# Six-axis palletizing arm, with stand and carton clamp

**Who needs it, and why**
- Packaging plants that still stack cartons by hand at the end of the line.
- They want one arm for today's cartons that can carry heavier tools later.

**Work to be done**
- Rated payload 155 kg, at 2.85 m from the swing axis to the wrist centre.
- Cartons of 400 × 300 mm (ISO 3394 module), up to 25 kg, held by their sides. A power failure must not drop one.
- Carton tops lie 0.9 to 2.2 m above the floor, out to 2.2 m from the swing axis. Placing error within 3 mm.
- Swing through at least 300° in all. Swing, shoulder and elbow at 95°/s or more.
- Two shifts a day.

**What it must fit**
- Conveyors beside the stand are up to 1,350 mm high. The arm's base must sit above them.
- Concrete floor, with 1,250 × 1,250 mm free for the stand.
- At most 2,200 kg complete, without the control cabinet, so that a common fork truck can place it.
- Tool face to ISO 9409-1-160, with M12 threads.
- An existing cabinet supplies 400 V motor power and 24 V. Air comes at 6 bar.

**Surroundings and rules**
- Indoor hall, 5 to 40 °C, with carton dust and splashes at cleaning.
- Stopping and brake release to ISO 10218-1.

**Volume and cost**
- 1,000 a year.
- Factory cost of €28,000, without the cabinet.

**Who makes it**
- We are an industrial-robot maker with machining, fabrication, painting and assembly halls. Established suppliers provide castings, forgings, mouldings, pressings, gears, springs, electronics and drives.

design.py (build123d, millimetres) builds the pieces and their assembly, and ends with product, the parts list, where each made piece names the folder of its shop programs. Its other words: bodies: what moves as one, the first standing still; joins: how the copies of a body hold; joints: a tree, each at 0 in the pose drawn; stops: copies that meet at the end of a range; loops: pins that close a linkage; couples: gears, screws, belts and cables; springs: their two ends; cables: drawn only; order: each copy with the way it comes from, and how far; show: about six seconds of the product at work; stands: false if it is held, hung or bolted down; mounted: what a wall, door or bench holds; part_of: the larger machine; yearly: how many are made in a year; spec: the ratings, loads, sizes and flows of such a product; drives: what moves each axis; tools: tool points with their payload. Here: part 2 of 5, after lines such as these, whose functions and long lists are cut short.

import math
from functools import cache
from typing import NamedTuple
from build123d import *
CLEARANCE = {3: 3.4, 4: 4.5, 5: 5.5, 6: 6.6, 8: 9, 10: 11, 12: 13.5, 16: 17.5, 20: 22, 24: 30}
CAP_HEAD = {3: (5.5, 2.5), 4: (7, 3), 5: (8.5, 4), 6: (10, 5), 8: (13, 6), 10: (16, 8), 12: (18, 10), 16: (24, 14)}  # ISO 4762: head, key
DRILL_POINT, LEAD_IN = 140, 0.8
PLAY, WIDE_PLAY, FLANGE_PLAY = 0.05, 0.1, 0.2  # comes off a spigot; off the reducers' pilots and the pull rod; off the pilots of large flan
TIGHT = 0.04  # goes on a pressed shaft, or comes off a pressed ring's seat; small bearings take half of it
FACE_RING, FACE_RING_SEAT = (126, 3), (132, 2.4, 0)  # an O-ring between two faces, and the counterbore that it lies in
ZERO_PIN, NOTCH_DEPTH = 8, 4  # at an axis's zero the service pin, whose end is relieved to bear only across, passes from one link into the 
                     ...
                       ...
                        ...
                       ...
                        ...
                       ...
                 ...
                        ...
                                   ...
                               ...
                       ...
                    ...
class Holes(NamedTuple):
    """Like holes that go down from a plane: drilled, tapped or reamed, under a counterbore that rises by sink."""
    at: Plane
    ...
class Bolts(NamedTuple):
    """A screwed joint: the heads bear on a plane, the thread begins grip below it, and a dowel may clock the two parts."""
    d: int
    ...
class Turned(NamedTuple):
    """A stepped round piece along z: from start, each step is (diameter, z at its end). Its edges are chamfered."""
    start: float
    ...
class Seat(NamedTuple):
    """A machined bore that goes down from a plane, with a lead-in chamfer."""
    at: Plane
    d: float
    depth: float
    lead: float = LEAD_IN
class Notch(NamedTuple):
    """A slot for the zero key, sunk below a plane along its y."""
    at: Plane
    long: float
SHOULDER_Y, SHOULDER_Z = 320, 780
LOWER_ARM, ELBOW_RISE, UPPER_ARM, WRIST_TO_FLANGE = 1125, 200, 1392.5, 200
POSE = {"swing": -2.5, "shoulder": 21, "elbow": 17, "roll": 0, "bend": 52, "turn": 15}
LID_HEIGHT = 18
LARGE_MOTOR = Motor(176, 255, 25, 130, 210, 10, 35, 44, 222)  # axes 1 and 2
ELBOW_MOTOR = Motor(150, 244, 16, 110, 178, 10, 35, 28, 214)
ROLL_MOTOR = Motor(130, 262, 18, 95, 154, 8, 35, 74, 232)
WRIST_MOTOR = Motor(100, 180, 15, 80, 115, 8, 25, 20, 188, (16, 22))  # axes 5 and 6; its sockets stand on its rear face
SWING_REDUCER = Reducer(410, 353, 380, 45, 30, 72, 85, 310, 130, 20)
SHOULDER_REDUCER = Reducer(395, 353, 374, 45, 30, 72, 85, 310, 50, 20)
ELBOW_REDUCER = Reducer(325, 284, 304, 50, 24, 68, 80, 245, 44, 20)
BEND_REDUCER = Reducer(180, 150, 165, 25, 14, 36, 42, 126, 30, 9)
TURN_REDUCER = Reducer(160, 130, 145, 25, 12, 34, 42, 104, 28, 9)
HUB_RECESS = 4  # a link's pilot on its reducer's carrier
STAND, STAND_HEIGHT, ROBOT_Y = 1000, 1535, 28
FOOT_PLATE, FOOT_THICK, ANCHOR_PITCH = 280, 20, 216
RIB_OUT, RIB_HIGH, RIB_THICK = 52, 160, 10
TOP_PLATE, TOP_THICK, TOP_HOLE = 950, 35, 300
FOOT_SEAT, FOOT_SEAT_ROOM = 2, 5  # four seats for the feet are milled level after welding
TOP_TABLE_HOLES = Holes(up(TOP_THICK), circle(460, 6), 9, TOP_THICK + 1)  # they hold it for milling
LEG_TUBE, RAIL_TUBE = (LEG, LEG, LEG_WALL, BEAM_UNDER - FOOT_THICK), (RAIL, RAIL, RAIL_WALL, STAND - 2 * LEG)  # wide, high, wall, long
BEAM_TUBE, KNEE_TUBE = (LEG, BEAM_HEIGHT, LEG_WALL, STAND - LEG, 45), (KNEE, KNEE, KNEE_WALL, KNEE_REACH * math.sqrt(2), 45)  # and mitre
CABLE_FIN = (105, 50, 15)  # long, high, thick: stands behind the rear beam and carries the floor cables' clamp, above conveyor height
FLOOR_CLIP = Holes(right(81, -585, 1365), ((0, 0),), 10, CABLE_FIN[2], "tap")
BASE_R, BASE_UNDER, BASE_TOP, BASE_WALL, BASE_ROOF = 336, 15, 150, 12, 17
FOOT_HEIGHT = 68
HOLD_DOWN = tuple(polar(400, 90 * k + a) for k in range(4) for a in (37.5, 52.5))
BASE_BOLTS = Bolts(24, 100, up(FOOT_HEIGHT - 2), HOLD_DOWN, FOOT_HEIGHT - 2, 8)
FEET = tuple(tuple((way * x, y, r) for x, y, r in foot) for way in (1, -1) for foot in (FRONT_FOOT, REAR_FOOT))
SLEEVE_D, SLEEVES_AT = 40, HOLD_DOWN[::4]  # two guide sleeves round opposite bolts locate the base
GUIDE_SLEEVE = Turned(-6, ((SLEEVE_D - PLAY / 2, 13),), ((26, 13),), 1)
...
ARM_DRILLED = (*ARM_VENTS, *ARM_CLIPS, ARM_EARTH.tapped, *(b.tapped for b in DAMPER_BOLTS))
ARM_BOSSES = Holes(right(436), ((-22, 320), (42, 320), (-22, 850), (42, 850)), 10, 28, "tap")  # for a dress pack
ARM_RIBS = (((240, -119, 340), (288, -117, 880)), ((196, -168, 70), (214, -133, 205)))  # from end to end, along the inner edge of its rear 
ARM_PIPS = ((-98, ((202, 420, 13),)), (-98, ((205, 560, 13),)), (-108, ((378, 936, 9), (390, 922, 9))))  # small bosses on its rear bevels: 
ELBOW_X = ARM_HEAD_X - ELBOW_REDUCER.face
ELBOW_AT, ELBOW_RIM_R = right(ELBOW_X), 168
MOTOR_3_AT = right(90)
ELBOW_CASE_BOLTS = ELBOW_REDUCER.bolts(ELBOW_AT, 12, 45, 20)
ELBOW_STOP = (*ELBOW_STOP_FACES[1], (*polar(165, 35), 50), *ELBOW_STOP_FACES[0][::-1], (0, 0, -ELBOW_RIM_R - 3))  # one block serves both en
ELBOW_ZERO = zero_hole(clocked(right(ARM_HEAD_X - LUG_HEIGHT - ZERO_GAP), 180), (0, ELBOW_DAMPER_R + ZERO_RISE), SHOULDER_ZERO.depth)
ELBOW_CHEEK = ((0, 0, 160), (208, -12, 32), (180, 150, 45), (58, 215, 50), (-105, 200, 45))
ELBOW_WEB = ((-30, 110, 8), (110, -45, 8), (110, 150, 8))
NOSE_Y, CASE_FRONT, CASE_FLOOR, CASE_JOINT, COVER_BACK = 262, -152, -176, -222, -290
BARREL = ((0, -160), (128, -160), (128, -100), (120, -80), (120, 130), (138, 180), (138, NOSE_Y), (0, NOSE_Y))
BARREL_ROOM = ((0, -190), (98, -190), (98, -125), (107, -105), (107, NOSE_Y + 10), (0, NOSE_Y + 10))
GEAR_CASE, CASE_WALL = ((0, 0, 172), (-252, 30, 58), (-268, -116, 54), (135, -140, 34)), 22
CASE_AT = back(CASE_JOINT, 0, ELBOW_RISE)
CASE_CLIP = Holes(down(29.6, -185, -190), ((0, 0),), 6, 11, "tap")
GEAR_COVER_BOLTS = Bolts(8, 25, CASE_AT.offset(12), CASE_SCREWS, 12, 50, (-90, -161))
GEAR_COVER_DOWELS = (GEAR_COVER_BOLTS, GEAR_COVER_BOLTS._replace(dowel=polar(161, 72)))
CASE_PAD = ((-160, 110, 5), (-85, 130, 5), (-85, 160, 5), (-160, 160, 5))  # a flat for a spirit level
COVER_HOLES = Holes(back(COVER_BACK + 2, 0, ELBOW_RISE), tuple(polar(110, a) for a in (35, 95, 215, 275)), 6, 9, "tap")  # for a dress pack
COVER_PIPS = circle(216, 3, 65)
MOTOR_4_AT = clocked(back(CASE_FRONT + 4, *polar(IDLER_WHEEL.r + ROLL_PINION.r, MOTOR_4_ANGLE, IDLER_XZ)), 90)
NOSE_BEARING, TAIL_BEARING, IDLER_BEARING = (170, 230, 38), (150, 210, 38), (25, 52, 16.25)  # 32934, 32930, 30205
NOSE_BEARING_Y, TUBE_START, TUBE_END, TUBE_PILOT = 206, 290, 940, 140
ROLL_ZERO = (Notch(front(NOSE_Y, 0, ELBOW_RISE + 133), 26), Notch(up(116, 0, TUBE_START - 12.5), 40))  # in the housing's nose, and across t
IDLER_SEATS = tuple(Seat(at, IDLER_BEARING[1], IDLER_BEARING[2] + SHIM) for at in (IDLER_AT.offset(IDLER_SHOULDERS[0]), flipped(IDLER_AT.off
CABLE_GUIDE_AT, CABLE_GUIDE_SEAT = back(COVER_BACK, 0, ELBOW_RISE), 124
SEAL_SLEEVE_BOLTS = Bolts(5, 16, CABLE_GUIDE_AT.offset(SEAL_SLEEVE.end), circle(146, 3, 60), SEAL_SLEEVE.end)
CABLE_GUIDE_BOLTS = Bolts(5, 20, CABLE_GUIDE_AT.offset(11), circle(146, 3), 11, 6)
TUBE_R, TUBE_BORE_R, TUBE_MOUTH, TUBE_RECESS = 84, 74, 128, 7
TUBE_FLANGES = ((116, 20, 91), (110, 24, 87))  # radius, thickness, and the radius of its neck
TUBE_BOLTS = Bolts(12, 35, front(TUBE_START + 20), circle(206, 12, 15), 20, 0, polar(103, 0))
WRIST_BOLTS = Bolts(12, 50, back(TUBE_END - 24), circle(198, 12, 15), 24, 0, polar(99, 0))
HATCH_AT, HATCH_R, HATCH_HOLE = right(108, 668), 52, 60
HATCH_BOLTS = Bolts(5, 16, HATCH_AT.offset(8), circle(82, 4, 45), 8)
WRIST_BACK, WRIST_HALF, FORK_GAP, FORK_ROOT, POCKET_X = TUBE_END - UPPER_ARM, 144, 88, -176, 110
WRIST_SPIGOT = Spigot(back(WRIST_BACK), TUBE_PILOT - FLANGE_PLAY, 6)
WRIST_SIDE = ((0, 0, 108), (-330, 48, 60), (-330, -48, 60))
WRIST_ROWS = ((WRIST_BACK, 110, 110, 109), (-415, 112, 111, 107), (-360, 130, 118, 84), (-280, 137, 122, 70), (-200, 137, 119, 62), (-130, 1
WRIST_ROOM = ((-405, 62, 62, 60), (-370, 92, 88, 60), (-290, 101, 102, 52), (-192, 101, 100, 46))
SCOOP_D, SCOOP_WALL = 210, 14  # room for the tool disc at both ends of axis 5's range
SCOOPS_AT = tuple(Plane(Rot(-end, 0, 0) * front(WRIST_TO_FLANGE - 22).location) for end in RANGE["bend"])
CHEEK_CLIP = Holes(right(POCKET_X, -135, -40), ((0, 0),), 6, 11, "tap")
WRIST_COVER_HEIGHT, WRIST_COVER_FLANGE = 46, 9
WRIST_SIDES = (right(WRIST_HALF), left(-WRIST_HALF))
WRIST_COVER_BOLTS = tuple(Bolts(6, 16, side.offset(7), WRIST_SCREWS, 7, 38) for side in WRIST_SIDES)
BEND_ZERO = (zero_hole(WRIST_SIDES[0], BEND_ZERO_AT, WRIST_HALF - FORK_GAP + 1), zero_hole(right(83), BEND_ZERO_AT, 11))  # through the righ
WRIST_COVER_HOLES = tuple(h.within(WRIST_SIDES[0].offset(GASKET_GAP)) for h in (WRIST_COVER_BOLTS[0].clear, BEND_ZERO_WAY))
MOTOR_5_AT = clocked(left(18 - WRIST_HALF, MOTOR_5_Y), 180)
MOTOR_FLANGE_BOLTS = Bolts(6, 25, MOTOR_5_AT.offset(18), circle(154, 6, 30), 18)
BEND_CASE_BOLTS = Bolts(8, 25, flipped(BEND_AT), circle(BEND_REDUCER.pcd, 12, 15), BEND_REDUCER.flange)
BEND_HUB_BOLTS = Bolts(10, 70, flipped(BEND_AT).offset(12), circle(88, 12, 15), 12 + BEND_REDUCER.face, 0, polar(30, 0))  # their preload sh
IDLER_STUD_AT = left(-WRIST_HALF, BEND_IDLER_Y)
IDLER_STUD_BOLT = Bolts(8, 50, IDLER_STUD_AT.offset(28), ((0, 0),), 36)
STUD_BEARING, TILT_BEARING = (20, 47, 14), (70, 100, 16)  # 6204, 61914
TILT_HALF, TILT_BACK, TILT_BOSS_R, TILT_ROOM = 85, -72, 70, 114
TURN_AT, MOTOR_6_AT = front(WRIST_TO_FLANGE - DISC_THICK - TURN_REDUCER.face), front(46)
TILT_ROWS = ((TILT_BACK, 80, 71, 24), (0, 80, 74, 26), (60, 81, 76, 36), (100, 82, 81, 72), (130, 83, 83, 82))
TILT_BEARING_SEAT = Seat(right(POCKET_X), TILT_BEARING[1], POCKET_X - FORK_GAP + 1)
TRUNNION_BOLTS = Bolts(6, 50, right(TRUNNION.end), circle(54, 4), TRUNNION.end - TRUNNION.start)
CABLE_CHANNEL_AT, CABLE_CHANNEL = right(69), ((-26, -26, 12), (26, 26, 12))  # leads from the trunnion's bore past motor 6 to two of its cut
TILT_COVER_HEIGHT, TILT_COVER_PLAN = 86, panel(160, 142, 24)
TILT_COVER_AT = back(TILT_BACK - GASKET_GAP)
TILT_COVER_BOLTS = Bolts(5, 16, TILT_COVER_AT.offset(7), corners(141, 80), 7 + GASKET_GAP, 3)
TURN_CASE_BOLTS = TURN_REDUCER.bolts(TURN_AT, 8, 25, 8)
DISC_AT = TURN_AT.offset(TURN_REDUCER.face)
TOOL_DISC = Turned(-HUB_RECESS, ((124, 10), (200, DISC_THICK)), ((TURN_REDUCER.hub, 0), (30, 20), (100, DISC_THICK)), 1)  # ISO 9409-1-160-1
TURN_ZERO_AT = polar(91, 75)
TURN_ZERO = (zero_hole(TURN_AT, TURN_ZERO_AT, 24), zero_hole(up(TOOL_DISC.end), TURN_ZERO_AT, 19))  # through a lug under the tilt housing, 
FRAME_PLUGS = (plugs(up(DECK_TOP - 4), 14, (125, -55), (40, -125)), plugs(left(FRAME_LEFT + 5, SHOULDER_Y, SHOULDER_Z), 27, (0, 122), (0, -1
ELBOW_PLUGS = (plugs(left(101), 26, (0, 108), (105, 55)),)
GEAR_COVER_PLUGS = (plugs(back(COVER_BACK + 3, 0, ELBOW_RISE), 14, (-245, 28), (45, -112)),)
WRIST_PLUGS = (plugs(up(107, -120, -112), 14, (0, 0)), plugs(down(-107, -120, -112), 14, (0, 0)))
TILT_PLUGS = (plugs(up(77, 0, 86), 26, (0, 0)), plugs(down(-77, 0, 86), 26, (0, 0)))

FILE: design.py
JUNCTION_BOLTS = Bolts(5, 10, up(5), ((0, 37), (0, -37)), 5)
BRACKET_THICK, BRACKET_BEND, BRACKET_WIDTH = 5, 6, 90
FRAME_BRACKET_AT, FRAME_BRACKET = up(DECK_PAD, 170, 45), (45, 45, 165, 122)  # foot beyond its screws, angle, leg, and the junction's place on the leg
ELBOW_BRACKET_AT, ELBOW_BRACKET = clocked(right(ELBOW_X, *polar(242, 53)), 53), (60, 90, 95, 55)
BRACKET_HEEL = 14
BRACKET_BOLTS = tuple(Bolts(8, 16, at.offset(BRACKET_THICK), ((0, 20), (0, -20)), BRACKET_THICK) for at in (FRAME_BRACKET_AT, ELBOW_BRACKET_AT))
BRACKET_PAD = panel(30, 70, 12)
HOSE_HOLE = Holes(up(77, 40, 8), ((0, 0),), 20, 24)  # in the tilt housing
TILT_CLIP = Holes(up(85, 0, 116), ((0, 0),), 6, 10, "tap")

# ---------------------------------------------------------------- Carton clamp: z = 0 on the tool face
ADAPTER = Turned(-28, ((200, 0), (100 - PLAY, 6)), ((60, 6),), 1)
HAND_TUBE, HAND_WALL, HAND_X, HAND_PLATE_THICK, JAW_THICK = 40, 3, 200, 10, 8
HAND_FRONT, HAND_MIDDLE, HAND_BACK = 130, -230, -430
HAND_TOP, HAND_SILL, HAND_BOTTOM = ADAPTER.start - HAND_PLATE_THICK, -250, -470
HAND_BOLTS = Bolts(12, 55, down(HAND_TOP), circle(160, 6, 30), -HAND_TOP)
BRACE_REACH, HAND_SECTION = 162, (HAND_TUBE, HAND_TUBE, HAND_WALL)
HAND_RAIL, HAND_SILL_TUBE = (*HAND_SECTION, HAND_FRONT - HAND_MIDDLE), (*HAND_SECTION, HAND_FRONT - HAND_BACK)
HAND_POST, HAND_BRACE = (*HAND_SECTION, HAND_TOP - HAND_TUBE - HAND_SILL), (*HAND_SECTION, BRACE_REACH * math.sqrt(2), 45)
GUARD_Y, GUARD_SIZE, GUARD_THICK = -178, (286, 70), 3  # they end above the carton's top, clear of its neighbours
SHAFT_D, SHAFT_SPIGOT, SHAFT_AT = 25, 20, ((-80, -322), (80, -322))
GUIDE_SHAFT = Turned(0.5 - JAW_THICK, ((SHAFT_SPIGOT - PLAY / 2, 0), (SHAFT_D, HAND_FRONT - HAND_BACK + JAW_THICK + 4)))
SHAFT_WASHER = (10.5, 30, 2.5)  # ISO 7093
SHAFT_BOLTS = Bolts(10, 25, back(HAND_BACK - JAW_THICK - SHAFT_WASHER[2]), SHAFT_AT, SHAFT_WASHER[2] + 0.5)
HAND_CLIP = Holes(up(ADAPTER.start), ((150, 100),), 6, HAND_PLATE_THICK, "tap")
HAND_TABLE_HOLES = Holes(up(HAND_PLATE_THICK), circle(120, 2), 9, HAND_PLATE_THICK)  # under the adapter; they hold the plate for milling
PUSHER_Y, PUSHER_THICK, JAW_WIDTH = 22, 12, 280  # both jaws are narrower than a carton's end of 300
PAD_SIZE, PAD_CORNER, PAD_THICK = (260, 50), 5, 5
BUSH_D = 40  # mounts like an LMF25L
BUSH_BOLTS = tuple(Bolts(5, 16, front(PUSHER_Y + 8, *at), circle(51, 4, 45), 8) for at in SHAFT_AT)
RAM_Z, RAM_STROKE, RAM_OUT = -200, 125, 80
RAM_LENGTH = RAM_STROKE + 121
RAM_PLATE_THICK = 10
RAM_AT = back(HAND_FRONT + RAM_PLATE_THICK, 0, RAM_Z)
RAM_BOLTS = Bolts(8, 20, RAM_AT.offset(RAM_PLATE_THICK), corners(56.5, 56.5), RAM_PLATE_THICK)  # ISO 15552, bore 63
VALVE_AT = front(HAND_FRONT + RAM_PLATE_THICK, 150, -110)
VALVE_BOLTS = Bolts(5, 40, VALVE_AT.offset(32), ((0, 30), (0, -30)), 32)

# ---------------------------------------------------------------- The links' places
BASE = Pos(0, ROBOT_Y, STAND_HEIGHT)
FRAME = BASE * Rot(0, 0, POSE["swing"])
LOWER = FRAME * Pos(0, SHOULDER_Y, SHOULDER_Z) * Rot(-POSE["shoulder"], 0, 0)
ELBOW = LOWER * Pos(0, 0, LOWER_ARM) * Rot(-POSE["elbow"], 0, 0)
UPPER = ELBOW * Pos(0, 0, ELBOW_RISE) * Rot(0, POSE["roll"], 0)
WRIST = UPPER * Pos(0, UPPER_ARM, 0)
TILT = WRIST * Rot(-POSE["bend"], 0, 0)
DISC = TILT * clocked(DISC_AT, POSE["turn"]).location
HAND = DISC * down(TOOL_DISC.end).location
EYE_FROM_CRADLE = (FRAME.inverse() * LOWER * Pos(CRADLE_X, *EYE)).position - Vector(CRADLE_X, CRADLE_Y, CRADLE_Z)
DRUM_SLOPE = math.degrees(math.atan2(EYE_FROM_CRADLE.Z, EYE_FROM_CRADLE.Y))
DRUM = FRAME * Pos(CRADLE_X, CRADLE_Y, CRADLE_Z) * Rot(DRUM_SLOPE, 0, 0)
PISTON_Y = EYE_FROM_CRADLE.length - EYE_NECK - ROD_LENGTH
SPRING_SEATS = tuple(PISTON_Y + z for _, z in PISTON.outside[:-1])

# ---------------------------------------------------------------- What is machined in each casting
BASE_CUTS = (BASE_SEAT, BASE_BOLTS.clear, NECK_BOLTS.tapped, NECK_BOLTS.pin_below, SYNC_BOLTS.tapped._replace(depth=26), *(b.pin_below for b in SYNC_DOWELS), TABLE_HOLES, PLATE_BOLTS.tapped,
             BOTTOM_BOLTS.tapped._replace(depth=13.5), *(Seat(down(0, *at), SLEEVE_D, GUIDE_SLEEVE.end + 1) for at in SLEEVES_AT))
NECK_CUTS = (*NECK_SEATS, NECK_BOLTS.clear, NECK_BOLTS.pin_above, SWING_HUB_BOLTS.clear, SWING_HUB_BOLTS.pin_above, DRAIN_PORT, DRAIN_WAY)
MOTOR_BOLTS = (LARGE_MOTOR.bolts(MOTOR_1_AT, 40), LARGE_MOTOR.bolts(MOTOR_2_AT, 40), ELBOW_MOTOR.bolts(MOTOR_3_AT, 30), ROLL_MOTOR.bolts(MOTOR_4_AT, 30), WRIST_MOTOR.bolts(MOTOR_5_AT, 30), WRIST_MOTOR.bolts(MOTOR_6_AT, 25))
FRAME_CUTS = (Seat(SWING_AT, SWING_REDUCER.pilot, 48), SWING_CASE_BOLTS.tapped, STOP_PIN_SEAT, STOP_PIN_BOLT.tapped,
              LARGE_MOTOR.seat(MOTOR_1_AT, 33), MOTOR_BOLTS[0].tapped, Seat(up(DECK_PAD), 70, 33), CABLE_TUBE_BOLTS.tapped, BRACKET_BOLTS[0].tapped,
              Seat(SHOULDER_AT, SHOULDER_REDUCER.pilot, 48), SHOULDER_CASE_BOLTS.tapped, SHOULDER_ZERO, LARGE_MOTOR.seat(MOTOR_2_AT, 30), MOTOR_BOLTS[1].tapped,
              *(Seat(side, 50, 84) for side in CRADLE_SIDES), *(b.tapped._replace(depth=38) for b in KEEPER_BOLTS), BOARD_COVER_BOLTS.tapped, BATTERY_BOLTS.tapped, BOARD_CABLE_HOLE, *FRAME_PLUGS)
DRUM_SIDES = (right(DRUM_BOSS), left(-DRUM_BOSS))
DRUM_CUTS = (*(Seat(side, ROLLER_BEARING[1] - TIGHT, ROLLER_BEARING[2]) for side in DRUM_SIDES), Seat(front(DRUM_NOSE), 100, 29), GUIDE_BOLTS.tapped._replace(depth=32), DRUM_LID_BOLTS.tapped._replace(depth=DRUM_FLANGE + 4))
ARM_SEATS = (Seat(left(ARM_FOOT_X - HUB_RECESS), SHOULDER_REDUCER.hub, HUB_RECESS), Seat(left(ARM_HEAD_X - HUB_RECESS, 0, LOWER_ARM), ELBOW_REDUCER.hub, HUB_RECESS))
ARM_CUTS = (*ARM_SEATS, *(h for b in (SHOULDER_HUB_BOLTS, ELBOW_HUB_BOLTS) for h in (b.clear, b.pin_above)), *ARM_ZEROS,
            Seat(EAR_AT, 50, -EYE_SPACER.start), Seat(EAR_AT.offset(EYE_SPACER.start), 40, 13, 0), FRONT_SHAFT_BOLT.tapped, ARM_BOSSES)
ELBOW_CUTS = (Seat(ELBOW_AT, ELBOW_REDUCER.pilot, 53), ELBOW_CASE_BOLTS.tapped, ELBOW_ZERO, BRACKET_BOLTS[1].tapped, ELBOW_MOTOR.seat(MOTOR_3_AT, 33), MOTOR_BOLTS[2].tapped, *ELBOW_PLUGS,
              Seat(front(NOSE_Y, 0, ELBOW_RISE), NOSE_BEARING[1] - 2 * TIGHT, NOSE_Y - NOSE_BEARING_Y), ROLL_ZERO[0], ROLL_MOTOR.seat(MOTOR_4_AT, 29), MOTOR_BOLTS[3].tapped,
              Seat(back(CASE_FLOOR, 0, ELBOW_RISE), TAIL_BEARING[1] - 2 * TIGHT, TAIL_BEARING[2]), IDLER_SEATS[0],
              GEAR_COVER_BOLTS.tapped, *(b.pin_below for b in GEAR_COVER_DOWELS))
GEAR_COVER_CUTS = (Seat(CABLE_GUIDE_AT, CABLE_GUIDE_SEAT, 19, 0), Seat(CABLE_GUIDE_AT, *FACE_RING_SEAT), CABLE_GUIDE_BOLTS.tapped, SEAL_SLEEVE_BOLTS.tapped, IDLER_SEATS[1],
                   GEAR_COVER_BOLTS.clear, *(b.pin_above for b in GEAR_COVER_DOWELS), *GEAR_COVER_PLUGS, COVER_HOLES)
TUBE_HOLES = tuple(h for b in (TUBE_BOLTS, WRIST_BOLTS) for h in (b.clear.on(flipped(b.face)), b.pin_above))
TUBE_CUTS = (*(Seat(end, TUBE_PILOT, TUBE_RECESS) for end in (back(TUBE_START), front(TUBE_END))), *TUBE_HOLES, Seat(HATCH_AT, HATCH_HOLE, 8), HATCH_BOLTS.tapped)
OIL_WAYS = (Holes(left(-WRIST_HALF, -112), ((0, 68), (0, -68)), 10, 28), *(Holes(p.at.offset(-14), p.points, 8, 25) for p in WRIST_PLUGS))
WRIST_CUTS = (WRIST_BOLTS.tapped.on(back(WRIST_BACK)), WRIST_BOLTS.pin_below.on(back(WRIST_BACK)), *(b.tapped for b in WRIST_COVER_BOLTS),
              Seat(WRIST_SIDES[1], BEND_REDUCER.od + 2, 34), Seat(BEND_CASE_BOLTS.face, BEND_REDUCER.pilot, 23), BEND_CASE_BOLTS.tapped,
              Seat(MOTOR_5_AT.offset(18), 170, 18), MOTOR_FLANGE_BOLTS.tapped, Holes(IDLER_STUD_AT, ((0, 0),), 20, 8.5, "ream"), IDLER_STUD_BOLT.tapped,
              TILT_BEARING_SEAT, BEND_ZERO[0], CHEEK_CLIP, *WRIST_PLUGS, *OIL_WAYS)
TILT_CUTS = (Seat(TURN_AT, TURN_REDUCER.pilot, 27), TURN_CASE_BOLTS.tapped, WRIST_MOTOR.seat(MOTOR_6_AT, 25), MOTOR_BOLTS[5].tapped, TILT_COVER_BOLTS.tapped,
             Seat(left(-TILT_HALF), BEND_REDUCER.hub, 3), BEND_HUB_BOLTS.tapped._replace(depth=18.5), BEND_HUB_BOLTS.pin_below,
             Seat(right(TILT_HALF), TILT_BEARING[0] + PLAY, 5), Seat(TRUNNION_BOLTS.face, 38, 25, 0), TRUNNION_BOLTS.tapped, BEND_ZERO[1], TURN_ZERO[0], *TILT_PLUGS, HOSE_HOLE, TILT_CLIP)


# ---------------------------------------------------------------- Features
def tangents(circles, grow=0):
    """A taut band round circles (u, v, r), anticlockwise; r < 0 lies outside it. For each: centre, radius, and the angles at which the band meets and leaves it."""
    if sum(a[0] * b[1] - b[0] * a[1] for a, b in zip(circles, (*circles[1:], circles[0]))) < -1e-6:
        circles = circles[::-1]
    leaves = [math.degrees(math.atan2(b[1] - a[1], b[0] - a[0]) - math.acos((a[2] - b[2]) / math.dist(a[:2], b[:2]))) for a, b in zip(circles, (*circles[1:], circles[0]))]
    return [(c[:2], c[2] + grow, leaves[k - 1], leaves[k - 1] + (leaves[k] - leaves[k - 1]) % (360 if c[2] > 0 else -360)) for k, c in enumerate(circles)]


def outline(circles, grow=0):
    """The face inside that band."""
    if len(circles) == 1:
        return Face(Wire.make_circle(circles[0][2] + grow, Plane(circles[0][:2])))
    arcs = [Edge.make_three_point_arc(*(polar(r, angle, centre) for angle in (a, (a + b) / 2, b))) for centre, r, a, b in tangents(circles, grow)]
    return Face(Wire([edge for a, b in zip(arcs, arcs[1:] + arcs[:1]) for edge in (a, Edge.make_line(a @ 1, b @ 0))]))


def pad(at, circles, height, draft=0, edge=0, grow=0):
    """An outline raised from a plane (sunk, if height is negative), with draft and a rounded far edge."""
    if height < 0:
        at, circles = flipped(at), tuple((u, -v, r) for u, v, r in circles)
    with BuildPart() as part:
        extrude(outline(circles, grow), abs(height), dir=(0, 0, 1))
        if draft:
            walls = part.faces().filter_by(lambda f: abs(f.normal_at().Z) < 0.5)
            add(part.solid().draft(walls, Plane.XY, draft), mode=Mode.REPLACE)
        if edge:
            fillet(part.faces().sort_by(Axis.Z)[-1].edges(), edge)
    return at.location * part.solid()


def boss(at, d, height, draft=0, edge=0):
    return pad(at, ((0, 0, d / 2),), height, draft, edge)


def spun(at, points, rounds=()):
    """The polygon (r, z) revolved about the plane's normal; rounds: (corner's number, radius)."""
    with BuildPart() as part:
        with BuildSketch(Plane.XZ) as profile:
            Polygon(*points, align=None)
            for k, r in rounds:
                fillet(profile.vertices().sort_by_distance((*points[k], 0))[0], r)
        revolve(axis=Axis.Z)
    return at.location * part.solid()


def turned(shape, at=Plane.XY):
    return spun(at, shape.side(1) + shape.side(-1)[::-1])


def sleeve(bore, d, z0, z1, edge=0.6):
    return turned(Turned(z0, ((d, z1),), ((bore, z1),) if bore else (), edge))


def pilot(spigot):
    r, inner, high = spigot.d / 2, spigot.bore / 2, spigot.height
    return spun(spigot.at, ((inner, 0), (r, 0), (r, high - LEAD_IN), (r - LEAD_IN, high), (inner, high)))


def even(rows, count):
    """Rows at even steps, on curves that pass through the given ones and never overshoot them."""
    steps = [math.hypot(b[0] - a[0], max(abs(v - u) for u, v in zip(a[1:], b[1:]))) for a, b in zip(rows, rows[1:])]
    rates = [[(v - u) / h for u, v in zip(a, b)] for a, b, h in zip(rows, rows[1:], steps)]
    slopes = [rates[0], *([2 * p * q / (p + q) if p * q > 0 else 0 for p, q in zip(a, b)] for a, b in zip(rates, rates[1:])), rates[-1]]
    out = []
    for i in range(count):
        s, k = i * sum(steps) / (count - 1), 0
        while k < len(steps) - 1 and s > steps[k]:
            s, k = s - steps[k], k + 1
        t, h = s / steps[k], steps[k]
        out.append([(1 + 2 * t) * (1 - t) ** 2 * a + t * (1 - t) ** 2 * h * p + t * t * (3 - 2 * t) * b + t * t * (t - 1) * h * q for a, b, p, q in zip(rows[k], rows[k + 1], slopes[k], slopes[k + 1])])
    return out


def flowing(rows, section, count=10):
    """A smooth solid through the sections that the rows give."""
    return Solid.make_loft([section(*row) for row in (even(rows, count) if len(rows) > 2 else rows)])


def oblong(at, w, h, r, draft=0):
    """A rectangle with eased corners; with draft, its two sides lean in from a parting line."""
    pull = 4 / 3 * math.tan(math.pi / 8) * r
    bends = [Edge.make_bezier(a := polar(r, 90 * k - 90, c), polar(pull, 90 * k, a), polar(pull, 90 * k - 90, polar(r, 90 * k, c)), polar(r, 90 * k, c)) for k, c in enumerate(panel(w, h, r))]
    edges, parting = [], w / 2 + (h / 2 - r) * math.tan(math.radians(draft))
    for k, bend in enumerate(bends):
        side = [bend @ 1, *[((1 - k) * parting, 0)] * bool(draft and k % 2 == 0), bends[(k + 1) % 4] @ 0]
        edges += [bend, *map(Edge.make_line, side, side[1:])]
    return at.location * Wire(edges)


def level_section(z, x0, x1, y0, y1, r): return oblong(up(z, (x0 + x1) / 2, (y0 + y1) / 2), x1 - x0, y1 - y0, r)
def side_section(x, y0, y1, z0, z1, r): return oblong(right(x, (y0 + y1) / 2, (z0 + z1) / 2), y1 - y0, z1 - z0, r)
def cross_section(y, half_x, half_z, r): return oblong(back(y), 2 * half_x, 2 * half_z, r, 1.5)


def arm_section(z, x0, x1, y0, y1, inner, outer):
    """The lower arm across: broad rear and front faces that slant off to narrower, slightly crowned side faces."""
    w, crown = x1 - x0, 0.016 * (y1 - y0)
    half = ((x1 - crown * outer, outer), (x0 + 0.56 * w, 1), (x0 + 0.22 * w, 1), (x0 + crown * inner, inner))
    points = [Vector(x1, 0, z), *(Vector(x, f * y1, z) for x, f in half), Vector(x0, 0, z), *(Vector(x, f * y0, z) for x, f in half[::-1])]
    bends = [Edge.make_bezier(p + (points[k - 1] - p) * 0.22, p, p + (points[(k + 1) % 10] - p) * 0.22) if k % 5 else p for k, p in enumerate(points)]
    ends = [(b @ 0, b @ 1) if k % 5 else (b, b) for k, b in enumerate(bends)]
    return Wire([e for k in range(10) for e in [bends[k]] * bool(k % 5) + [Edge.make_line(ends[k][1], ends[(k + 1) % 10][0])]])

def cutters(feature):
    """What the tools take out for a seat, a notch or a set of holes."""
    if isinstance(feature, Notch):
        return [pad(feature.at.offset(1), panel(ZERO_PIN, feature.long, 3), -NOTCH_DEPTH - 1)]
    r = feature.d / 2
    if isinstance(feature, Seat):
        mouth = [(r, -feature.lead), (r + feature.lead, 0), (r + feature.lead, 0.2)] if feature.lead else [(r, 0.2)]
        return [spun(feature.at, [(0, -feature.depth), (r, -feature.depth), *mouth, (0, 0.2)])]
    core, deep = feature.pilot / 2, feature.pilot_depth
    points = [(0, -deep - core / math.tan(math.radians(DRILL_POINT / 2))), (core, -deep)]
    points += [(core, -feature.depth), (r, -feature.depth)] * (feature.kind != "drill")
    points += [(r, 0), (feature.sink_d / 2, 0), (feature.sink_d / 2, feature.sink), (0, feature.sink)] if feature.sink else [(r, 0.2), (0, 0.2)]
    tool = spun(Plane.XY, points)
    return [seat * tool for seat in feature.seats()]


def machine(*features):
    """Cuts seats, notches and holes into the piece that is being built."""
    for kind in (Seat, Notch, Holes):
        if tools := [tool for feature in features if isinstance(feature, kind) for tool in cutters(feature)]:
            add(tools, mode=Mode.SUBTRACT)


def toothed(gear):
    """A 20 degree involute gear's outline, with a gap on +x."""
    m, r, base = gear.module, gear.r, gear.r * math.cos(math.radians(20))
    root, rim = r - 1.25 * m, r + m
    involute = lambda radius: math.tan(a := math.acos(min(base / radius, 1))) - a
    half = lambda radius: math.degrees((math.pi * m / 2 + gear.backlash) / (2 * r) - involute(r) + involute(radius))
    low = max(base, root + 0.3 * m)
    floor = half(low) - math.degrees(0.28 * m / root)
    knee = (root + 0.25 * (low - root), half(low) - math.degrees(0.09 * m / root))
    flank = [(root, floor), knee, (low, half(low)), (r, half(r)), (rim, half(rim))]
    edges = []
    for k in range(gear.teeth):
        a, b = 360 * k / gear.teeth, 360 * (k + 1) / gear.teeth
        p = [polar(radius, a + turn) for radius, turn in flank] + [polar(radius, b - turn) for radius, turn in flank[::-1]] + [polar(root, b + floor)]
        edges += [Edge.make_three_point_arc(*p[0:3]), Edge.make_three_point_arc(*p[2:5]), Edge.make_line(*p[4:6]), Edge.make_three_point_arc(*p[5:8]), Edge.make_three_point_arc(*p[7:10]), Edge.make_line(*p[9:11])]
    return Pos(0, 0, gear.start) * Face(Wire(edges))


def plate(circles, thick, windows=(), holes=()):
    """A flat piece on z = 0, with windows (centre, outline) and holes right through."""
    with BuildPart() as part:
        with BuildSketch():
            add(outline(circles))
            for centre, window in windows:
                add(Pos(*centre) * outline(window), mode=Mode.SUBTRACT)
            for d, points in holes:
                with Locations(*points):
                    Circle(d / 2, mode=Mode.SUBTRACT)
        extrude(amount=thick)
    return part.part


def shifted(points, by): return tuple((u + by[0], v + by[1], *rest) for u, v, *rest in points)
def through(bolts): return (CLEARANCE[bolts.d], bolts.points)


def box_tube(w, h, wall, length, mitre=0):
    """Hollow section along x, w along y; both ends mitred so that its +y side is the longer."""
    with BuildPart() as part:
        with BuildSketch(Plane.YZ):
            RectangleRounded(w, h, 2 * wall)
            RectangleRounded(w - 2 * wall, h - 2 * wall, wall, mode=Mode.SUBTRACT)
        extrude(amount=length / 2 + w, both=True)
        for way in (1, -1):
            split(bisect_by=Plane((way * length / 2, 0, 0), z_dir=(way, -math.tan(math.radians(mitre)), 0)), keep=Keep.BOTTOM)
    return part.part


# ---------------------------------------------------------------- Base and gearbox foot
@cache
def base_skin():
    under = up(BASE_UNDER)
    with BuildPart() as part:
        add(spun(Plane.XY, ((0, BASE_UNDER), (BASE_R + 7, BASE_UNDER), (BASE_R, BASE_TOP - 4), (NECK_FLANGE_R + 4, BASE_TOP - 4), (NECK_FLANGE_R + 3, BASE_TOP), (0, BASE_TOP)), [(2, 12)]))
        for plan in FEET:
            add(pad(under, plan, FOOT_HEIGHT - BASE_UNDER, 3, 6))
            add(pad(under, plan, -BASE_UNDER, 3))
        add(boss(up(-5), 2 * (BASE_R + 7 - BASE_WALL), BASE_UNDER + 5, 3), mode=Mode.SUBTRACT)
        add(boss(BOTTOM_AT, 2 * BOTTOM_R + 2, -2))
        for way in (1, -1):
            add(flowing([(z, *sorted((way * a, way * b)), *rest) for z, a, b, *rest in BASE_CHEEK], level_section))
        add(pad(under, BOX_PLAN, BOX_TOP - BASE_UNDER, 1.2, 5))
        add(pad(up(BASE_UNDER, 0, -340), panel(TUNNEL_WIDTH, 240, 20), TUNNEL_TOP - BASE_UNDER, 2, 10))
        add(pad(up(TUNNEL_TOP - 10, -18, SYNC_Y), panel(180, 40, 12), BASE_TOP - TUNNEL_TOP + 10, 3))
        split(bisect_by=BOX_FACE, keep=Keep.BOTTOM)
    return part.part


@cache
def base_rooms():
    """Ring, cable tunnel and connector box are one room, with a cover under the ring and the connector plate behind."""
    return (boss(up(BASE_FLOOR), 2 * (BASE_R + 5 - BASE_WALL), BASE_TOP - BASE_ROOF - BASE_FLOOR, 3, 15), boss(up(-5), 2 * BOTTOM_OPENING_R, BASE_FLOOR + 10),
            pad(up(BASE_FLOOR, 0, -360), panel(TUNNEL_WIDTH - 2 * BASE_WALL - 18, 280, 20), TUNNEL_TOP - 13 - BASE_FLOOR, 2, 8),
            pad(up(BASE_FLOOR), BOX_ROOM, BOX_TOP - 9 - BASE_FLOOR, 1.5, 8, -1) - boss(BASE_EARTH.face.offset(-12), 28, 12, 10), pad(BOX_FACE.offset(10), panel(*BOX_WINDOW, 14), -43))


def make_base():
    with BuildPart() as part:
        add(base_skin())
        add(base_rooms(), mode=Mode.SUBTRACT)
        machine(*BASE_CUTS, BASE_CLIP, ROOF_CLIP, COCK_CLIP, BOX_HOLES, BASE_EARTH.tapped)
    return part.part


def make_bottom_cover():
    return plate(((0, 0, BOTTOM_R),), BOTTOM_THICK, holes=[through(BOTTOM_BOLTS)])


@cache
def neck_skin():
    """A ribbed cup round gearbox 1; the rear rib is the lug that the stop pin meets."""
    hub_r, hub_top = SWING_REDUCER.hub / 2 + 9, CARRIER_Z + HUB_RECESS
    with BuildPart() as part:
        add(spun(Plane.XY, ((34.4, BASE_TOP), (134, BASE_TOP), (142, NECK_WEB[0]), (193, NECK_WEB[0]), (NECK_SPIGOT.bore / 2 - 6, BASE_TOP), (NECK_FLANGE_R - 0.4, BASE_TOP), (NECK_FLANGE_R, NECK_PARTING), (NECK_FLANGE_R - 1, NECK_FLANGE_TOP), (NECK_R + 10, NECK_FLANGE_TOP), (NECK_R, 240), (NECK_R - 2, NECK_TOP), (NECK_BORE_R + 3, NECK_TOP),
                            (NECK_BORE_R - 1, NECK_WEB[1]), (hub_r + 3, NECK_WEB[1]), (hub_r, hub_top), (36, hub_top), (34, NECK_PARTING)), [(2, 6), (3, 6), (7, 4), (8, 10), (9, 60), (12, 8), (13, 4)]))
        rib = pad(up(NECK_FLANGE_TOP - 3, 257), panel(82, 30, 7), NECK_RIB_TOP - NECK_FLANGE_TOP + 3, 5)
        add([Rot(0, 0, 360 * k / NECK_RIBS - 90) * rib for k in range(1, NECK_RIBS)])
        add(pad(up(NECK_FLANGE_TOP - 6, 0, -259), panel(60, 84, 10), STOP_LUG_TOP - NECK_FLANGE_TOP + 6, 1.5, 5))
    return part.part


def make_gearbox_foot():
    with BuildPart() as part:
        add(neck_skin())
        add(pilot(NECK_SPIGOT))
        machine(*NECK_CUTS, NECK_TABLE_HOLES, *WEEP_HOLES)
        machine(NECK_BLANKS.tapped)
    return part.part


# ---------------------------------------------------------------- Frame
def gusset_section(x, share, stop):
    return right(x, SHOULDER_Y, SHOULDER_Z).location * outline([[share * size for size in c] for c in (*stop[1:], (0, 0, 90))], 7).outer_wire()


def zero_lug(hole):
    """A horn on a gearbox's rim, whose nose carries that hole up to the lower arm's lug."""
    r = hole.points[0][1]
    return (pad(hole.at.offset(-76), ((0, r - 26, 16), (0, r - 116, 80)), 45, 3, 4), pad(hole.at.offset(1 - hole.depth), ((0, r, 14), (-12, r - 32, 8), (12, r - 32, 8)), hole.depth - 1, 2, 3))


@cache
def frame_skin():
    """Deck, shoulder upright and the two horns of the balancer's cradle."""
    seat_z, seat_r = SWING_AT.origin.Z, SWING_REDUCER.od / 2
    with BuildPart() as cradle:
        for rows in (RIGHT_HORN, LEFT_HORN):
            add(flowing(rows, level_section, 18))
        add(flowing(APRON, level_section, 6))
        for slope in (31, 8):  # room for the drum as it swings
            swung = Plane(Pos(CRADLE_X, CRADLE_Y, CRADLE_Z) * Rot(slope - 90, 0, 0) * Rot(0, 0, -90))
            add(spun(swung, ((0, -240), (196, -240), (196, -158), (DRUM_R + 6 + slope / 10, -140), (DRUM_R + 6 + slope / 10, 300), (0, 300))), mode=Mode.SUBTRACT)
        add(boss(right(CRADLE_X - CRADLE_GAP - 1, CRADLE_Y, CRADLE_Z), 126, 2 * CRADLE_GAP + 2), mode=Mode.SUBTRACT)
        for side in CRADLE_SIDES:
            add(pad(side.offset(-24), KEEPER, 24, 8, grow=6))
    with BuildPart() as part:
        add(spun(clocked(Plane.XY, 90), ((0, seat_z), (seat_r, seat_z), (seat_r, DECK_UNDER), (DECK_R, DECK_UNDER), (DECK_R + 2, 340), (DECK_R - 4, DECK_TOP), (0, DECK_TOP)), [(3, 5), (5, 14)]))
        add(pad(right(0), UPRIGHT, FRAME_LEFT + 4, 5, 18))
        add(pad(right(0), UPRIGHT, FRAME_RIGHT - 10, 3, 8))
        rim = right(0, SHOULDER_Y, SHOULDER_Z)
        add(boss(rim, 2 * RIM_R, FRAME_RIGHT - 3, 2))
        add(boss(SHOULDER_AT, SHOULDER_REDUCER.od + 8, -4))
        add(boss(rim, 2 * RIM_R, -16, 3, 10))
        for stop in SHOULDER_STOPS:
            add(flowing([(*row, stop) for row in STOP_GUSSET], gusset_section))
            add(pad(rim.offset(40), stop, ARM_FOOT_X - STOP_GAP - 40, 1, 4))
        for solid in zero_lug(SHOULDER_ZERO):
            add(solid)
        add(flowing(FRAME_CHIN, level_section, 8))
        add(flowing(FRAME_RIB, side_section))
        add(pad(up(DECK_UNDER + 1), STOP_PIN_BOSS, 70))
        add(cradle.part)
        add(pad(MOTOR_1_AT, LARGE_MOTOR.pad, 36))
        add(boss(down(DECK_PAD), CABLE_TUBE.outside[1][0], 14))
        add(pad(FRAME_BRACKET_AT, BRACKET_PAD, -14))
        add(pad(MOTOR_2_AT, LARGE_MOTOR.pad, 10))
        add(pad(BOARD_FACE, panel(*BOARD_COVER_SIZE, 14), -24))
        add(pad(DECK_MARK_AT, DECK_MARK, -14))
        add(pad(SWING_ZERO[1].at, ((*SWING_ZERO_AT, 10),), -24))
    return part.part


@cache
def frame_rooms():
    """The two oil chambers, the hollow upright with its window for the boards, and the trough under the balancer."""
    seat_z, r, wide, floor, roof = SWING_AT.origin.Z, SWING_REDUCER.pilot / 2 - 3, DECK_R - DECK_WALL, DECK_UNDER + 19, DECK_TOP - DECK_WALL
    w, h, deep = BOARD_ROOM
    with BuildPart() as deck:
        add(spun(Plane.XY, ((0, seat_z - 10), (r, seat_z - 10), (r, floor), (wide, floor), (wide, roof), (0, roof)), [(3, 8), (4, 8)]))
        add([pad(MOTOR_1_AT, LARGE_MOTOR.pad, 32, grow=2), boss(down(DECK_PAD), 104, 32)], mode=Mode.SUBTRACT)
    with BuildPart() as trough:
        add(flowing(CRADLE_ROOM, level_section, 6))
        add(pad(back(-180), CRADLE_ROOF, 200) - pad(CRADLE_WINDOW_AT, CRADLE_WINDOW, 120), mode=Mode.SUBTRACT)
    return (deck.solid(), spun(SHOULDER_AT, ((0, -91), (r, -91), (r, 10), (0, 10)), [(1, 16)]), pad(right(FRAME_LEFT + deep), UPRIGHT_ROOM, 20 - deep, 0, 8),
            pad(BOARD_FACE.offset(10), panel(w, h, 10), -40), trough.solid(), *(flowing(rows, level_section, 6) for rows in (CHIN_ROOM, beside_drum(HORN_ROOM, 1), beside_drum(HORN_ROOM, -1))))


def make_frame():
    with BuildPart() as part:
        add(frame_skin())
        for room in frame_rooms():
            add(room, mode=Mode.SUBTRACT)
        machine(*FRAME_CUTS, HORN_HOLES, SWING_ZERO[1])
    return part.part


# ---------------------------------------------------------------- Balancer housing
@cache
def drum_skin():
    with BuildPart() as part:
        add(spun(clocked(front(0), 90), ((0, DRUM_BACK), (DRUM_R, DRUM_BACK), (DRUM_R, DRUM_FRONT), (82, DRUM_FRONT + 2), (79, DRUM_NOSE), (0, DRUM_NOSE)), [(2, 38)]))
        add(pad(back(DRUM_BACK), DRUM_LID, -DRUM_FLANGE, 3, 6))
        for side in DRUM_SIDES:
            add(boss(side.offset(-41), 126, 41, 12))
        for (thread, _), way in zip(DRUM_GREASE, (1, -1)):
            add(pad(thread.at.offset(-20), ((0, 0, 10), (-way * 24, 0, 10)), 20, 4))
        add(pad(DRUM_EYE_HOLE.at.offset(-34), ((0, -13, 16), (0, 13, 16)), 34, 5, 4))
    return part.part


@cache
def drum_rooms():
    return (spun(clocked(front(0), 90), ((0, DRUM_BACK - 10), (DRUM_BORE_R, DRUM_BACK - 10), (DRUM_BORE_R, DRUM_FLOOR), (0, DRUM_FLOOR)), [(2, 5)]), boss(right(-DRUM_BOSS - 10), 70, 2 * DRUM_BOSS + 20))


def make_balancer_housing():
    with BuildPart() as part:
        add(drum_skin())
        add(drum_rooms(), mode=Mode.SUBTRACT)
        machine(*DRUM_CUTS, DRUM_EYE_HOLE, *DRUM_GREASE[0], *DRUM_GREASE[1])
    return part.part


# ---------------------------------------------------------------- Lower arm
@cache
def arm_skin():
    with BuildPart() as part:
        add(flowing(ARM_ROWS, arm_section, 44))
        for seat in ARM_SEATS:
            add(boss(seat.at, seat.d + 14, -34))
        for at in LUGS_AT:
            add(pad(up(at.origin.Z - DAMPER_SIZE[1] / 2, at.origin.X), (*LUG_SIDE, *((x, -y, r) for x, y, r in LUG_SIDE[::-1])), DAMPER_SIZE[1]))
        add([pad(back(y + 26), plan, 26, 6, 3) for y, plan in ARM_PIPS])
        ears = ((*EYE, EAR_R), (EYE[0] * 0.55, EYE[1] * 0.55, EAR_R + 10))
        add(pad(right(EAR_AT.origin.X - 3), ears, -94, 0, 6))
        add(boss(EAR_AT, 66, -6))
        add(pad(right(CRADLE_X - EAR_SLOT / 2, -230, -20), panel(160, 260, 10), EAR_SLOT), mode=Mode.SUBTRACT)
        add(boss(right(CRADLE_X - EAR_SLOT / 2, *EYE), 48, 5))
        add([pad(ARM_BOSSES.at.offset(-14), tuple((*p, 18) for p in ARM_BOSSES.points[k:k + 2]), 14, 20) for k in (0, 2)])
        for a, b in (map(Vector, ends) for ends in ARM_RIBS):
            add(pad(Plane(a, b - a, Vector(1, 0, 0).cross(b - a)).offset(-8), ((0, 0, 10), ((b - a).length, 0, 10)), 13, 20))
    return part.part


@cache
def arm_rooms(section=arm_section):
    """The long core, which leaves a rib behind axis 2's lug; the two open pockets, and a relief in the middle of each hub."""
    rows = [(z, max(x0 + ARM_WALL + 1, FOOT_POCKET_X + 6 if z < 600 else 0), x1 - ARM_WALL - 2, y0 + ARM_WALL, y1 - ARM_WALL, inner, outer)
            for z, x0, x1, y0, y1, inner, outer in ARM_ROWS if 100 < z < ARM_CORE_NECK[0]]
    mouth, throat = (60, FOOT_POCKET_X + 12, 320, -95, 95, .8, .7), (1075, HEAD_POCKET_X + 10, 376, -76, 76, .8, .7)
    rib = pad(right(FOOT_POCKET_X, 0, SHOULDER_DAMPER_R), panel(320, DAMPER_SIZE[1], 12), 24, 10)
    return (flowing([mouth, *rows, ARM_CORE_NECK, throat], section, 20) - rib, pad(right(FOOT_POCKET_X + 290), FOOT_POCKET, -290, 1.5, 3, 7.5), pad(right(HEAD_POCKET_X + 150), HEAD_POCKET, -150, 2, 5, 5),
            *(boss(seat.at.offset(10), seat.d - 112, -24, 20, 4) for seat in ARM_SEATS))


def make_lower_arm():
    with BuildPart() as part:
        add(arm_skin())
        for room in arm_rooms():
            add(room, mode=Mode.SUBTRACT)
        machine(*ARM_CUTS, *ARM_DRILLED)
    return part.part


# ---------------------------------------------------------------- Elbow housing, gear cover and arm tube
@cache
def elbow_skin():
    with BuildPart() as part:
        add(spun(clocked(front(0, 0, ELBOW_RISE), 180), BARREL, [(2, 30), (3, 30), (4, 60), (5, 40)]))
        add(pad(CASE_AT, GEAR_CASE, CASE_JOINT - CASE_FRONT, 1.5, 10))
        add(pad(CASE_AT.offset(-8), CASE_PAD, -46))
        add(pad(right(135), ELBOW_CHEEK, 32, 3, 8))
        add(pad(right(135), ELBOW_CHEEK, -35, 6, 14))
        add(boss(ELBOW_AT, 2 * ELBOW_RIM_R, -34, 0, 5))
        for y in (-88, 104):
            add(pad(back(y), ELBOW_WEB, 16))
        add(pad(right(155), ELBOW_STOP, ARM_HEAD_X - STOP_GAP - 155, 1, 4))
        for solid in zero_lug(ELBOW_ZERO):
            add(solid)
        add(pad(ELBOW_BRACKET_AT, BRACKET_PAD, -14))
        add(pad(MOTOR_3_AT, ELBOW_MOTOR.pad, 14))
        add(pad(MOTOR_4_AT, ROLL_MOTOR.pad, 27))
    return part.part


@cache
def elbow_rooms():
    r = ELBOW_REDUCER.pilot / 2 - 3
    return (spun(front(0, 0, ELBOW_RISE), BARREL_ROOM), pad(CASE_AT.offset(10), GEAR_CASE, CASE_JOINT - CASE_FLOOR - 10, 1.5, 4, -CASE_WALL), spun(ELBOW_AT, ((0, -56), (r, -56), (r, 10), (0, 10))))


def make_elbow_housing():
    with BuildPart() as part:
        add(elbow_skin())
        add(elbow_rooms(), mode=Mode.SUBTRACT)
        machine(*ELBOW_CUTS, CASE_CLIP)
    return part.part


@cache
def gear_cover_skin():
    high = CASE_JOINT - COVER_BACK
    with BuildPart() as part:
        add(pad(CASE_AT, GEAR_CASE, 14, 3, 3))
        add(pad(CASE_AT, GEAR_CASE, high - 2, 10, 9, -11))
        add(boss(CASE_AT.offset(high - 6), 180, 6, 10))
        add([pad(CASE_AT.offset(high - 10), ((*p, 20),), 9.5, 10) for p in GEAR_COVER_PLUGS[0].points])
        add([pad(CASE_AT.offset(high - 4), ((*p, 7),), 3.5, 10) for p in COVER_PIPS])
        add(pad(CASE_AT, GEAR_CASE, high - 11, 10, 1.5, -CASE_WALL), mode=Mode.SUBTRACT)
        add(boss(CASE_AT.offset(high - 8), 164, -10, 5))
        add(boss(IDLER_SEATS[1].at.offset(-19), IDLER_BEARING[1] + 24, 19, 5))
        add([pad(CASE_AT.offset(high - 8), ((*p, 9),), -9, 10) for p in COVER_HOLES.points])
    return part.part


def make_gear_cover():
    with BuildPart() as part:
        add(gear_cover_skin())
        machine(*GEAR_COVER_CUTS)
    return part.part


@cache
def tube_skin():
    (r0, t0, n0), (r1, t1, n1) = TUBE_FLANGES
    with BuildPart() as part:
        add(spun(clocked(front(0), 180), ((0, TUBE_START), (r0, TUBE_START), (r0, TUBE_START + t0), (n0, TUBE_START + t0), (n0, TUBE_START + t0 + 8), (TUBE_R, 480),
                                          (TUBE_R, 840), (n1, TUBE_END - t1 - 8), (n1, TUBE_END - t1), (r1, TUBE_END - t1), (r1, TUBE_END), (0, TUBE_END)), [(5, 900), (6, 600)]))
        add(boss(HATCH_AT.offset(-54), 2 * HATCH_R + 14, 54, 7))
    return part.part


@cache
def tube_rooms():
    mouth = TUBE_MOUTH / 2
    return (spun(clocked(front(0), 180), ((0, TUBE_START - 10), (mouth, TUBE_START - 10), (mouth, TUBE_START + 20), (TUBE_BORE_R, TUBE_START + 50), (TUBE_BORE_R, TUBE_END - 50), (mouth, TUBE_END - 20), (mouth, TUBE_END + 10), (0, TUBE_END + 10))),
            boss(HATCH_AT.offset(10), HATCH_HOLE - 6, -80))

def make_arm_tube():
    with BuildPart() as part:
        add(tube_skin())
        add(tube_rooms(), mode=Mode.SUBTRACT)
        machine(*TUBE_CUTS)
    return part.part


# ---------------------------------------------------------------- Wrist castings
@cache
def wrist_skin():
    with BuildPart() as part:
        for way in (1, -1):
            add(pad(right(0), WRIST_SIDE, way * WRIST_HALF, 1, grow=2.5))
        add(flowing(WRIST_ROWS, cross_section, 12))
        add(pad(up(-140, 0, FORK_ROOT + 160), panel(2 * FORK_GAP, 320, 12), 280), mode=Mode.SUBTRACT)
        add([boss(at, SCOOP_D, 150) for at in SCOOPS_AT], mode=Mode.SUBTRACT)
    return part.part


@cache
def wrist_rooms():
    """The motor's room, its mouths toward the tube and both covers, and the cable pocket in the right cheek."""
    with BuildPart() as room:
        add(flowing(WRIST_ROOM, cross_section, 6))
        add([boss(at.offset(-SCOOP_WALL), SCOOP_D + 2 * SCOOP_WALL, 150) for at in SCOOPS_AT], mode=Mode.SUBTRACT)
    return (room.solid(), boss(front(WRIST_BACK - 20), 112, 90), pad(right(WRIST_HALF + 10), WRIST_SIDE, POCKET_X - WRIST_HALF - 10, 2, 4, -18),
            pad(right(60, -285), panel(150, 130, 30), 70), boss(MOTOR_5_AT.offset(30), 138, -90), boss(right(FORK_GAP - 10), TILT_BEARING[1] - 8, 42))


def make_wrist_housing():
    with BuildPart() as part:
        add(wrist_skin())
        add(pilot(WRIST_SPIGOT))
        for room in wrist_rooms():
            add(room, mode=Mode.SUBTRACT)
        machine(*WRIST_CUTS)
    return part.part


@cache
def wrist_cover_skin():
    with BuildPart() as part:
        add(pad(Plane.XY, WRIST_SIDE, WRIST_COVER_FLANGE, 3, 2))
        add(pad(Plane.XY, WRIST_SIDE, WRIST_COVER_HEIGHT, 8, 18, -12))
        add(pad(Plane.XY, WRIST_SIDE, WRIST_COVER_HEIGHT - 6, 8, 12, -18), mode=Mode.SUBTRACT)
    return part.part


def make_wrist_cover():
    with BuildPart() as part:
        add(wrist_cover_skin())
        machine(*WRIST_COVER_HOLES)
    return part.part


@cache
def tilt_skin():
    with BuildPart() as part:
        add(flowing(TILT_ROWS, cross_section, 9))
        add(boss(right(-TILT_HALF), 2 * TILT_BOSS_R, 2 * TILT_HALF))
        add([boss(hole.at.offset(-8), d, 8, 10) for hole, d in ((HOSE_HOLE, 32), (TILT_CLIP, 18))])
        add(pad(down(-70, TURN_ZERO_AT[0], TURN_AT.origin.Y - 12), panel(26, 22, 6), TURN_ZERO_AT[1] + 10 - 70, 4, 3))
    return part.part


@cache
def tilt_rooms():
    return (pad(back(TILT_BACK - 10), panel(TILT_ROOM, TILT_ROOM, 14), TILT_BACK - 7 - MOTOR_6_AT.origin.Y, 0, 3), boss(TURN_AT.offset(10), 112, -70, 0, 5),
            pad(CABLE_CHANNEL_AT.offset(-20), CABLE_CHANNEL, 20, 0, 3))


def make_tilt_housing():
    with BuildPart() as part:
        add(tilt_skin())
        add(tilt_rooms(), mode=Mode.SUBTRACT)
        add(pad(MOTOR_6_AT, WRIST_MOTOR.pad, -4), mode=Mode.SUBTRACT)
        machine(*TILT_CUTS)
    return part.part


@cache
def tilt_cover_skin():
    with BuildPart() as part:
        add(pad(Plane.XY, TILT_COVER_PLAN, 8, 3, 2))
        add(pad(Plane.XY, panel(TILT_ROOM + 10, TILT_ROOM + 10, 20), TILT_COVER_HEIGHT, 2, 12))
        add(pad(Plane.XY, panel(TILT_ROOM, TILT_ROOM, 15), TILT_COVER_HEIGHT - 5, 2, 7), mode=Mode.SUBTRACT)
    return part.part


def make_tilt_cover():
    with BuildPart() as part:
        add(tilt_cover_skin())
        machine(TILT_COVER_BOLTS.clear.within(TILT_COVER_AT))
    return part.part


# ---------------------------------------------------------------- Pedestal
def make_foot_plate():
    return plate(panel(FOOT_PLATE, FOOT_PLATE, 10), FOOT_THICK, holes=[(CLEARANCE[20], corners(ANCHOR_PITCH, ANCHOR_PITCH)), (30, ((0, 0),))])


def make_foot_rib():
    return plate(((2, 2, 2), (RIB_OUT - 2, 2, 2), (RIB_OUT - 2, 14, 2), (10, RIB_HIGH - 2, 2), (2, RIB_HIGH - 2, 2)), RIB_THICK)


def make_leg():
    return box_tube(*LEG_TUBE)


def make_top_beam():
    return box_tube(*BEAM_TUBE)


def make_rail():
    return box_tube(*RAIL_TUBE)


def make_knee():
    return box_tube(*KNEE_TUBE)


def make_cable_fin():
    long, high, thick = CABLE_FIN
    return plate(shifted(panel(long, high, 6), (-long / 2, 0)), thick, holes=[(FLOOR_CLIP.d, ((FLOOR_CLIP.at.origin.Y + STAND / 2, 0),))])


def hold_down_threads():
    return (BASE_BOLTS.d, shifted(HOLD_DOWN, (0, ROBOT_Y)))


FOOT_SEATS_AT = up(TOP_THICK - FOOT_SEAT, 0, ROBOT_Y)
FOOT_SEATS = tuple(tuple((x, y, r + FOOT_SEAT_ROOM) for x, y, r in foot) for foot in FEET)
SLEEVE_SEATS = tuple(Seat(Plane(FOOT_SEATS_AT.location * Pos(*at)), SLEEVE_D, -GUIDE_SLEEVE.start) for at in SLEEVES_AT)


def top_plate_blank():
    return plate(panel(TOP_PLATE, TOP_PLATE, 20), TOP_THICK, holes=[hold_down_threads(), (TOP_HOLE, ((0, ROBOT_Y),)), (TOP_TABLE_HOLES.d, TOP_TABLE_HOLES.points)])


def make_top_plate():
    with BuildPart() as part:
        add(top_plate_blank())
        add([pad(FOOT_SEATS_AT, seat, FOOT_SEAT) for seat in FOOT_SEATS], mode=Mode.SUBTRACT)
        machine(*SLEEVE_SEATS)
    return part.part


# ---------------------------------------------------------------- Plates and brackets of the arm
def connector_threads():
    """The tapped holes of the connector plate: (size, places)."""
    return [(5, tuple(p for x in OPTION_X for p in shifted(OPTION_BOLTS.points, (x, 0)))), (4, shifted(POWER_BOLTS.points, POWER_AT) + shifted(SIGNAL_BOLTS.points, SIGNAL_AT)), (PLATE_EARTH.d, (EARTH_AT,))]


def make_connector_plate():
    windows = [*(((x, 0), panel(*OPTION_WINDOW, 10)) for x in OPTION_X), (POWER_AT, panel(*POWER_CUTOUT, 3))]
    return plate(panel(*PLATE_SIZE, 6), PLATE_THICK, windows, [through(PLATE_BOLTS), (SIGNAL_CUTOUT, (SIGNAL_AT,)), (AIR_THREAD + 0.5, (AIR_AT,)), *connector_threads()])


def make_option_plate():
    return plate(panel(*OPTION_SIZE, 8), OPTION_THICK, holes=[through(OPTION_BOLTS)])


SYNC_AT = back(SYNC_Y + SYNC_THICK / 2, 0, BASE_TOP)
SYNC_HOLES = tuple(h.within(SYNC_AT) for h in (SYNC_BOLTS.clear, *(b.pin_above for b in SYNC_DOWELS), SWING_ZERO[0]))


def make_sync_bracket():
    """Stands behind axis 1 as the fixed reference for its zero."""
    with BuildPart() as part:
        add(plate(SYNC_SHAPE, SYNC_THICK))
        machine(*SYNC_HOLES)
    return part.part


def standoff_places():
    return shifted(MEASURE_BOARD_HOLES, (0, MEASURE_BOARD_V)) + shifted(BRAKE_BOARD_HOLES, (0, BRAKE_BOARD_V))


def make_board_cover():
    return plate(panel(*BOARD_COVER_SIZE, 14), BOARD_COVER_THICK, holes=[through(BOARD_COVER_BOLTS), (STANDOFF_D, standoff_places()), (BUTTON_HOLE, shifted(BUTTONS, (0, BRAKE_BOARD_V)))])


def make_measurement_board():
    return plate(panel(*MEASURE_BOARD, 3), BOARD_THICK, holes=[(3.2, MEASURE_BOARD_HOLES)])


def make_brake_board():
    return plate(panel(*BRAKE_BOARD, 3), BOARD_THICK, holes=[(3.2, BRAKE_BOARD_HOLES)])


def bracket_leg(foot, angle, leg, place):
    """The upper face of a bracket's leg, where its junction sits."""
    return Pos(foot, 0, BRACKET_THICK + BRACKET_BEND) * Rot(0, -angle, 0) * Pos(place, 0, -BRACKET_BEND)


def bracket(foot, angle, leg, place):
    centre, outer = (foot, BRACKET_THICK + BRACKET_BEND), BRACKET_THICK + BRACKET_BEND
    knee_out, knee_in = polar(outer, angle - 90, centre), polar(BRACKET_BEND, angle - 90, centre)
    with BuildPart() as part:
        with BuildSketch(Plane.XZ):
            with BuildLine():
                Polyline((foot, BRACKET_THICK), (-BRACKET_HEEL, BRACKET_THICK), (-BRACKET_HEEL, 0), (foot, 0))
                RadiusArc((foot, 0), knee_out, -outer)
                Polyline(knee_out, polar(leg, angle, knee_out), polar(leg, angle, knee_in), knee_in)
                RadiusArc(knee_in, (foot, BRACKET_THICK), BRACKET_BEND)
            make_face()
        extrude(amount=BRACKET_WIDTH / 2, both=True)
        machine(BRACKET_BOLTS[0].clear.on(up(BRACKET_THICK)), JUNCTION_BOLTS.tapped.on(Plane(bracket_leg(foot, angle, leg, place))))
    return part.part


def make_frame_bracket():
    return bracket(*FRAME_BRACKET)


def make_elbow_bracket():
    return bracket(*ELBOW_BRACKET)


def motor_outline(motor):
    """A square whose corners are cut back to let a key reach the flange screws."""
    half = motor.square / 2 - 6
    cut = (motor.pcd / 2 - CAP_HEAD[motor.screw][0] / 2 - 8) * math.sqrt(2) - half
    return tuple((*polar(math.hypot(half, cut), 90 * k + way * math.degrees(math.atan2(cut, half))), 6) for k in range(4) for way in (-1, 1))


@cache
def motor_cover_skin(motor):
    with BuildPart() as part:
        add(pad(Plane.XY, motor_outline(motor), LID_HEIGHT, 2, 3))
        add(pad(Plane.XY, motor_outline(motor._replace(square=motor.square - 26, pcd=motor.pcd - 22)), LID_HEIGHT - 5, 5, 4), mode=Mode.SUBTRACT)
    return part.part


def motor_cover(motor):
    """Closes the connection room behind the resolver."""
    with BuildPart() as part:
        add(motor_cover_skin(motor))
        machine(motor.lid_bolts(Plane.XY).clear.within(motor.lid(Plane.XY)))
    return part.part


def make_large_motor_cover(): return motor_cover(LARGE_MOTOR)
def make_elbow_motor_cover(): return motor_cover(ELBOW_MOTOR)
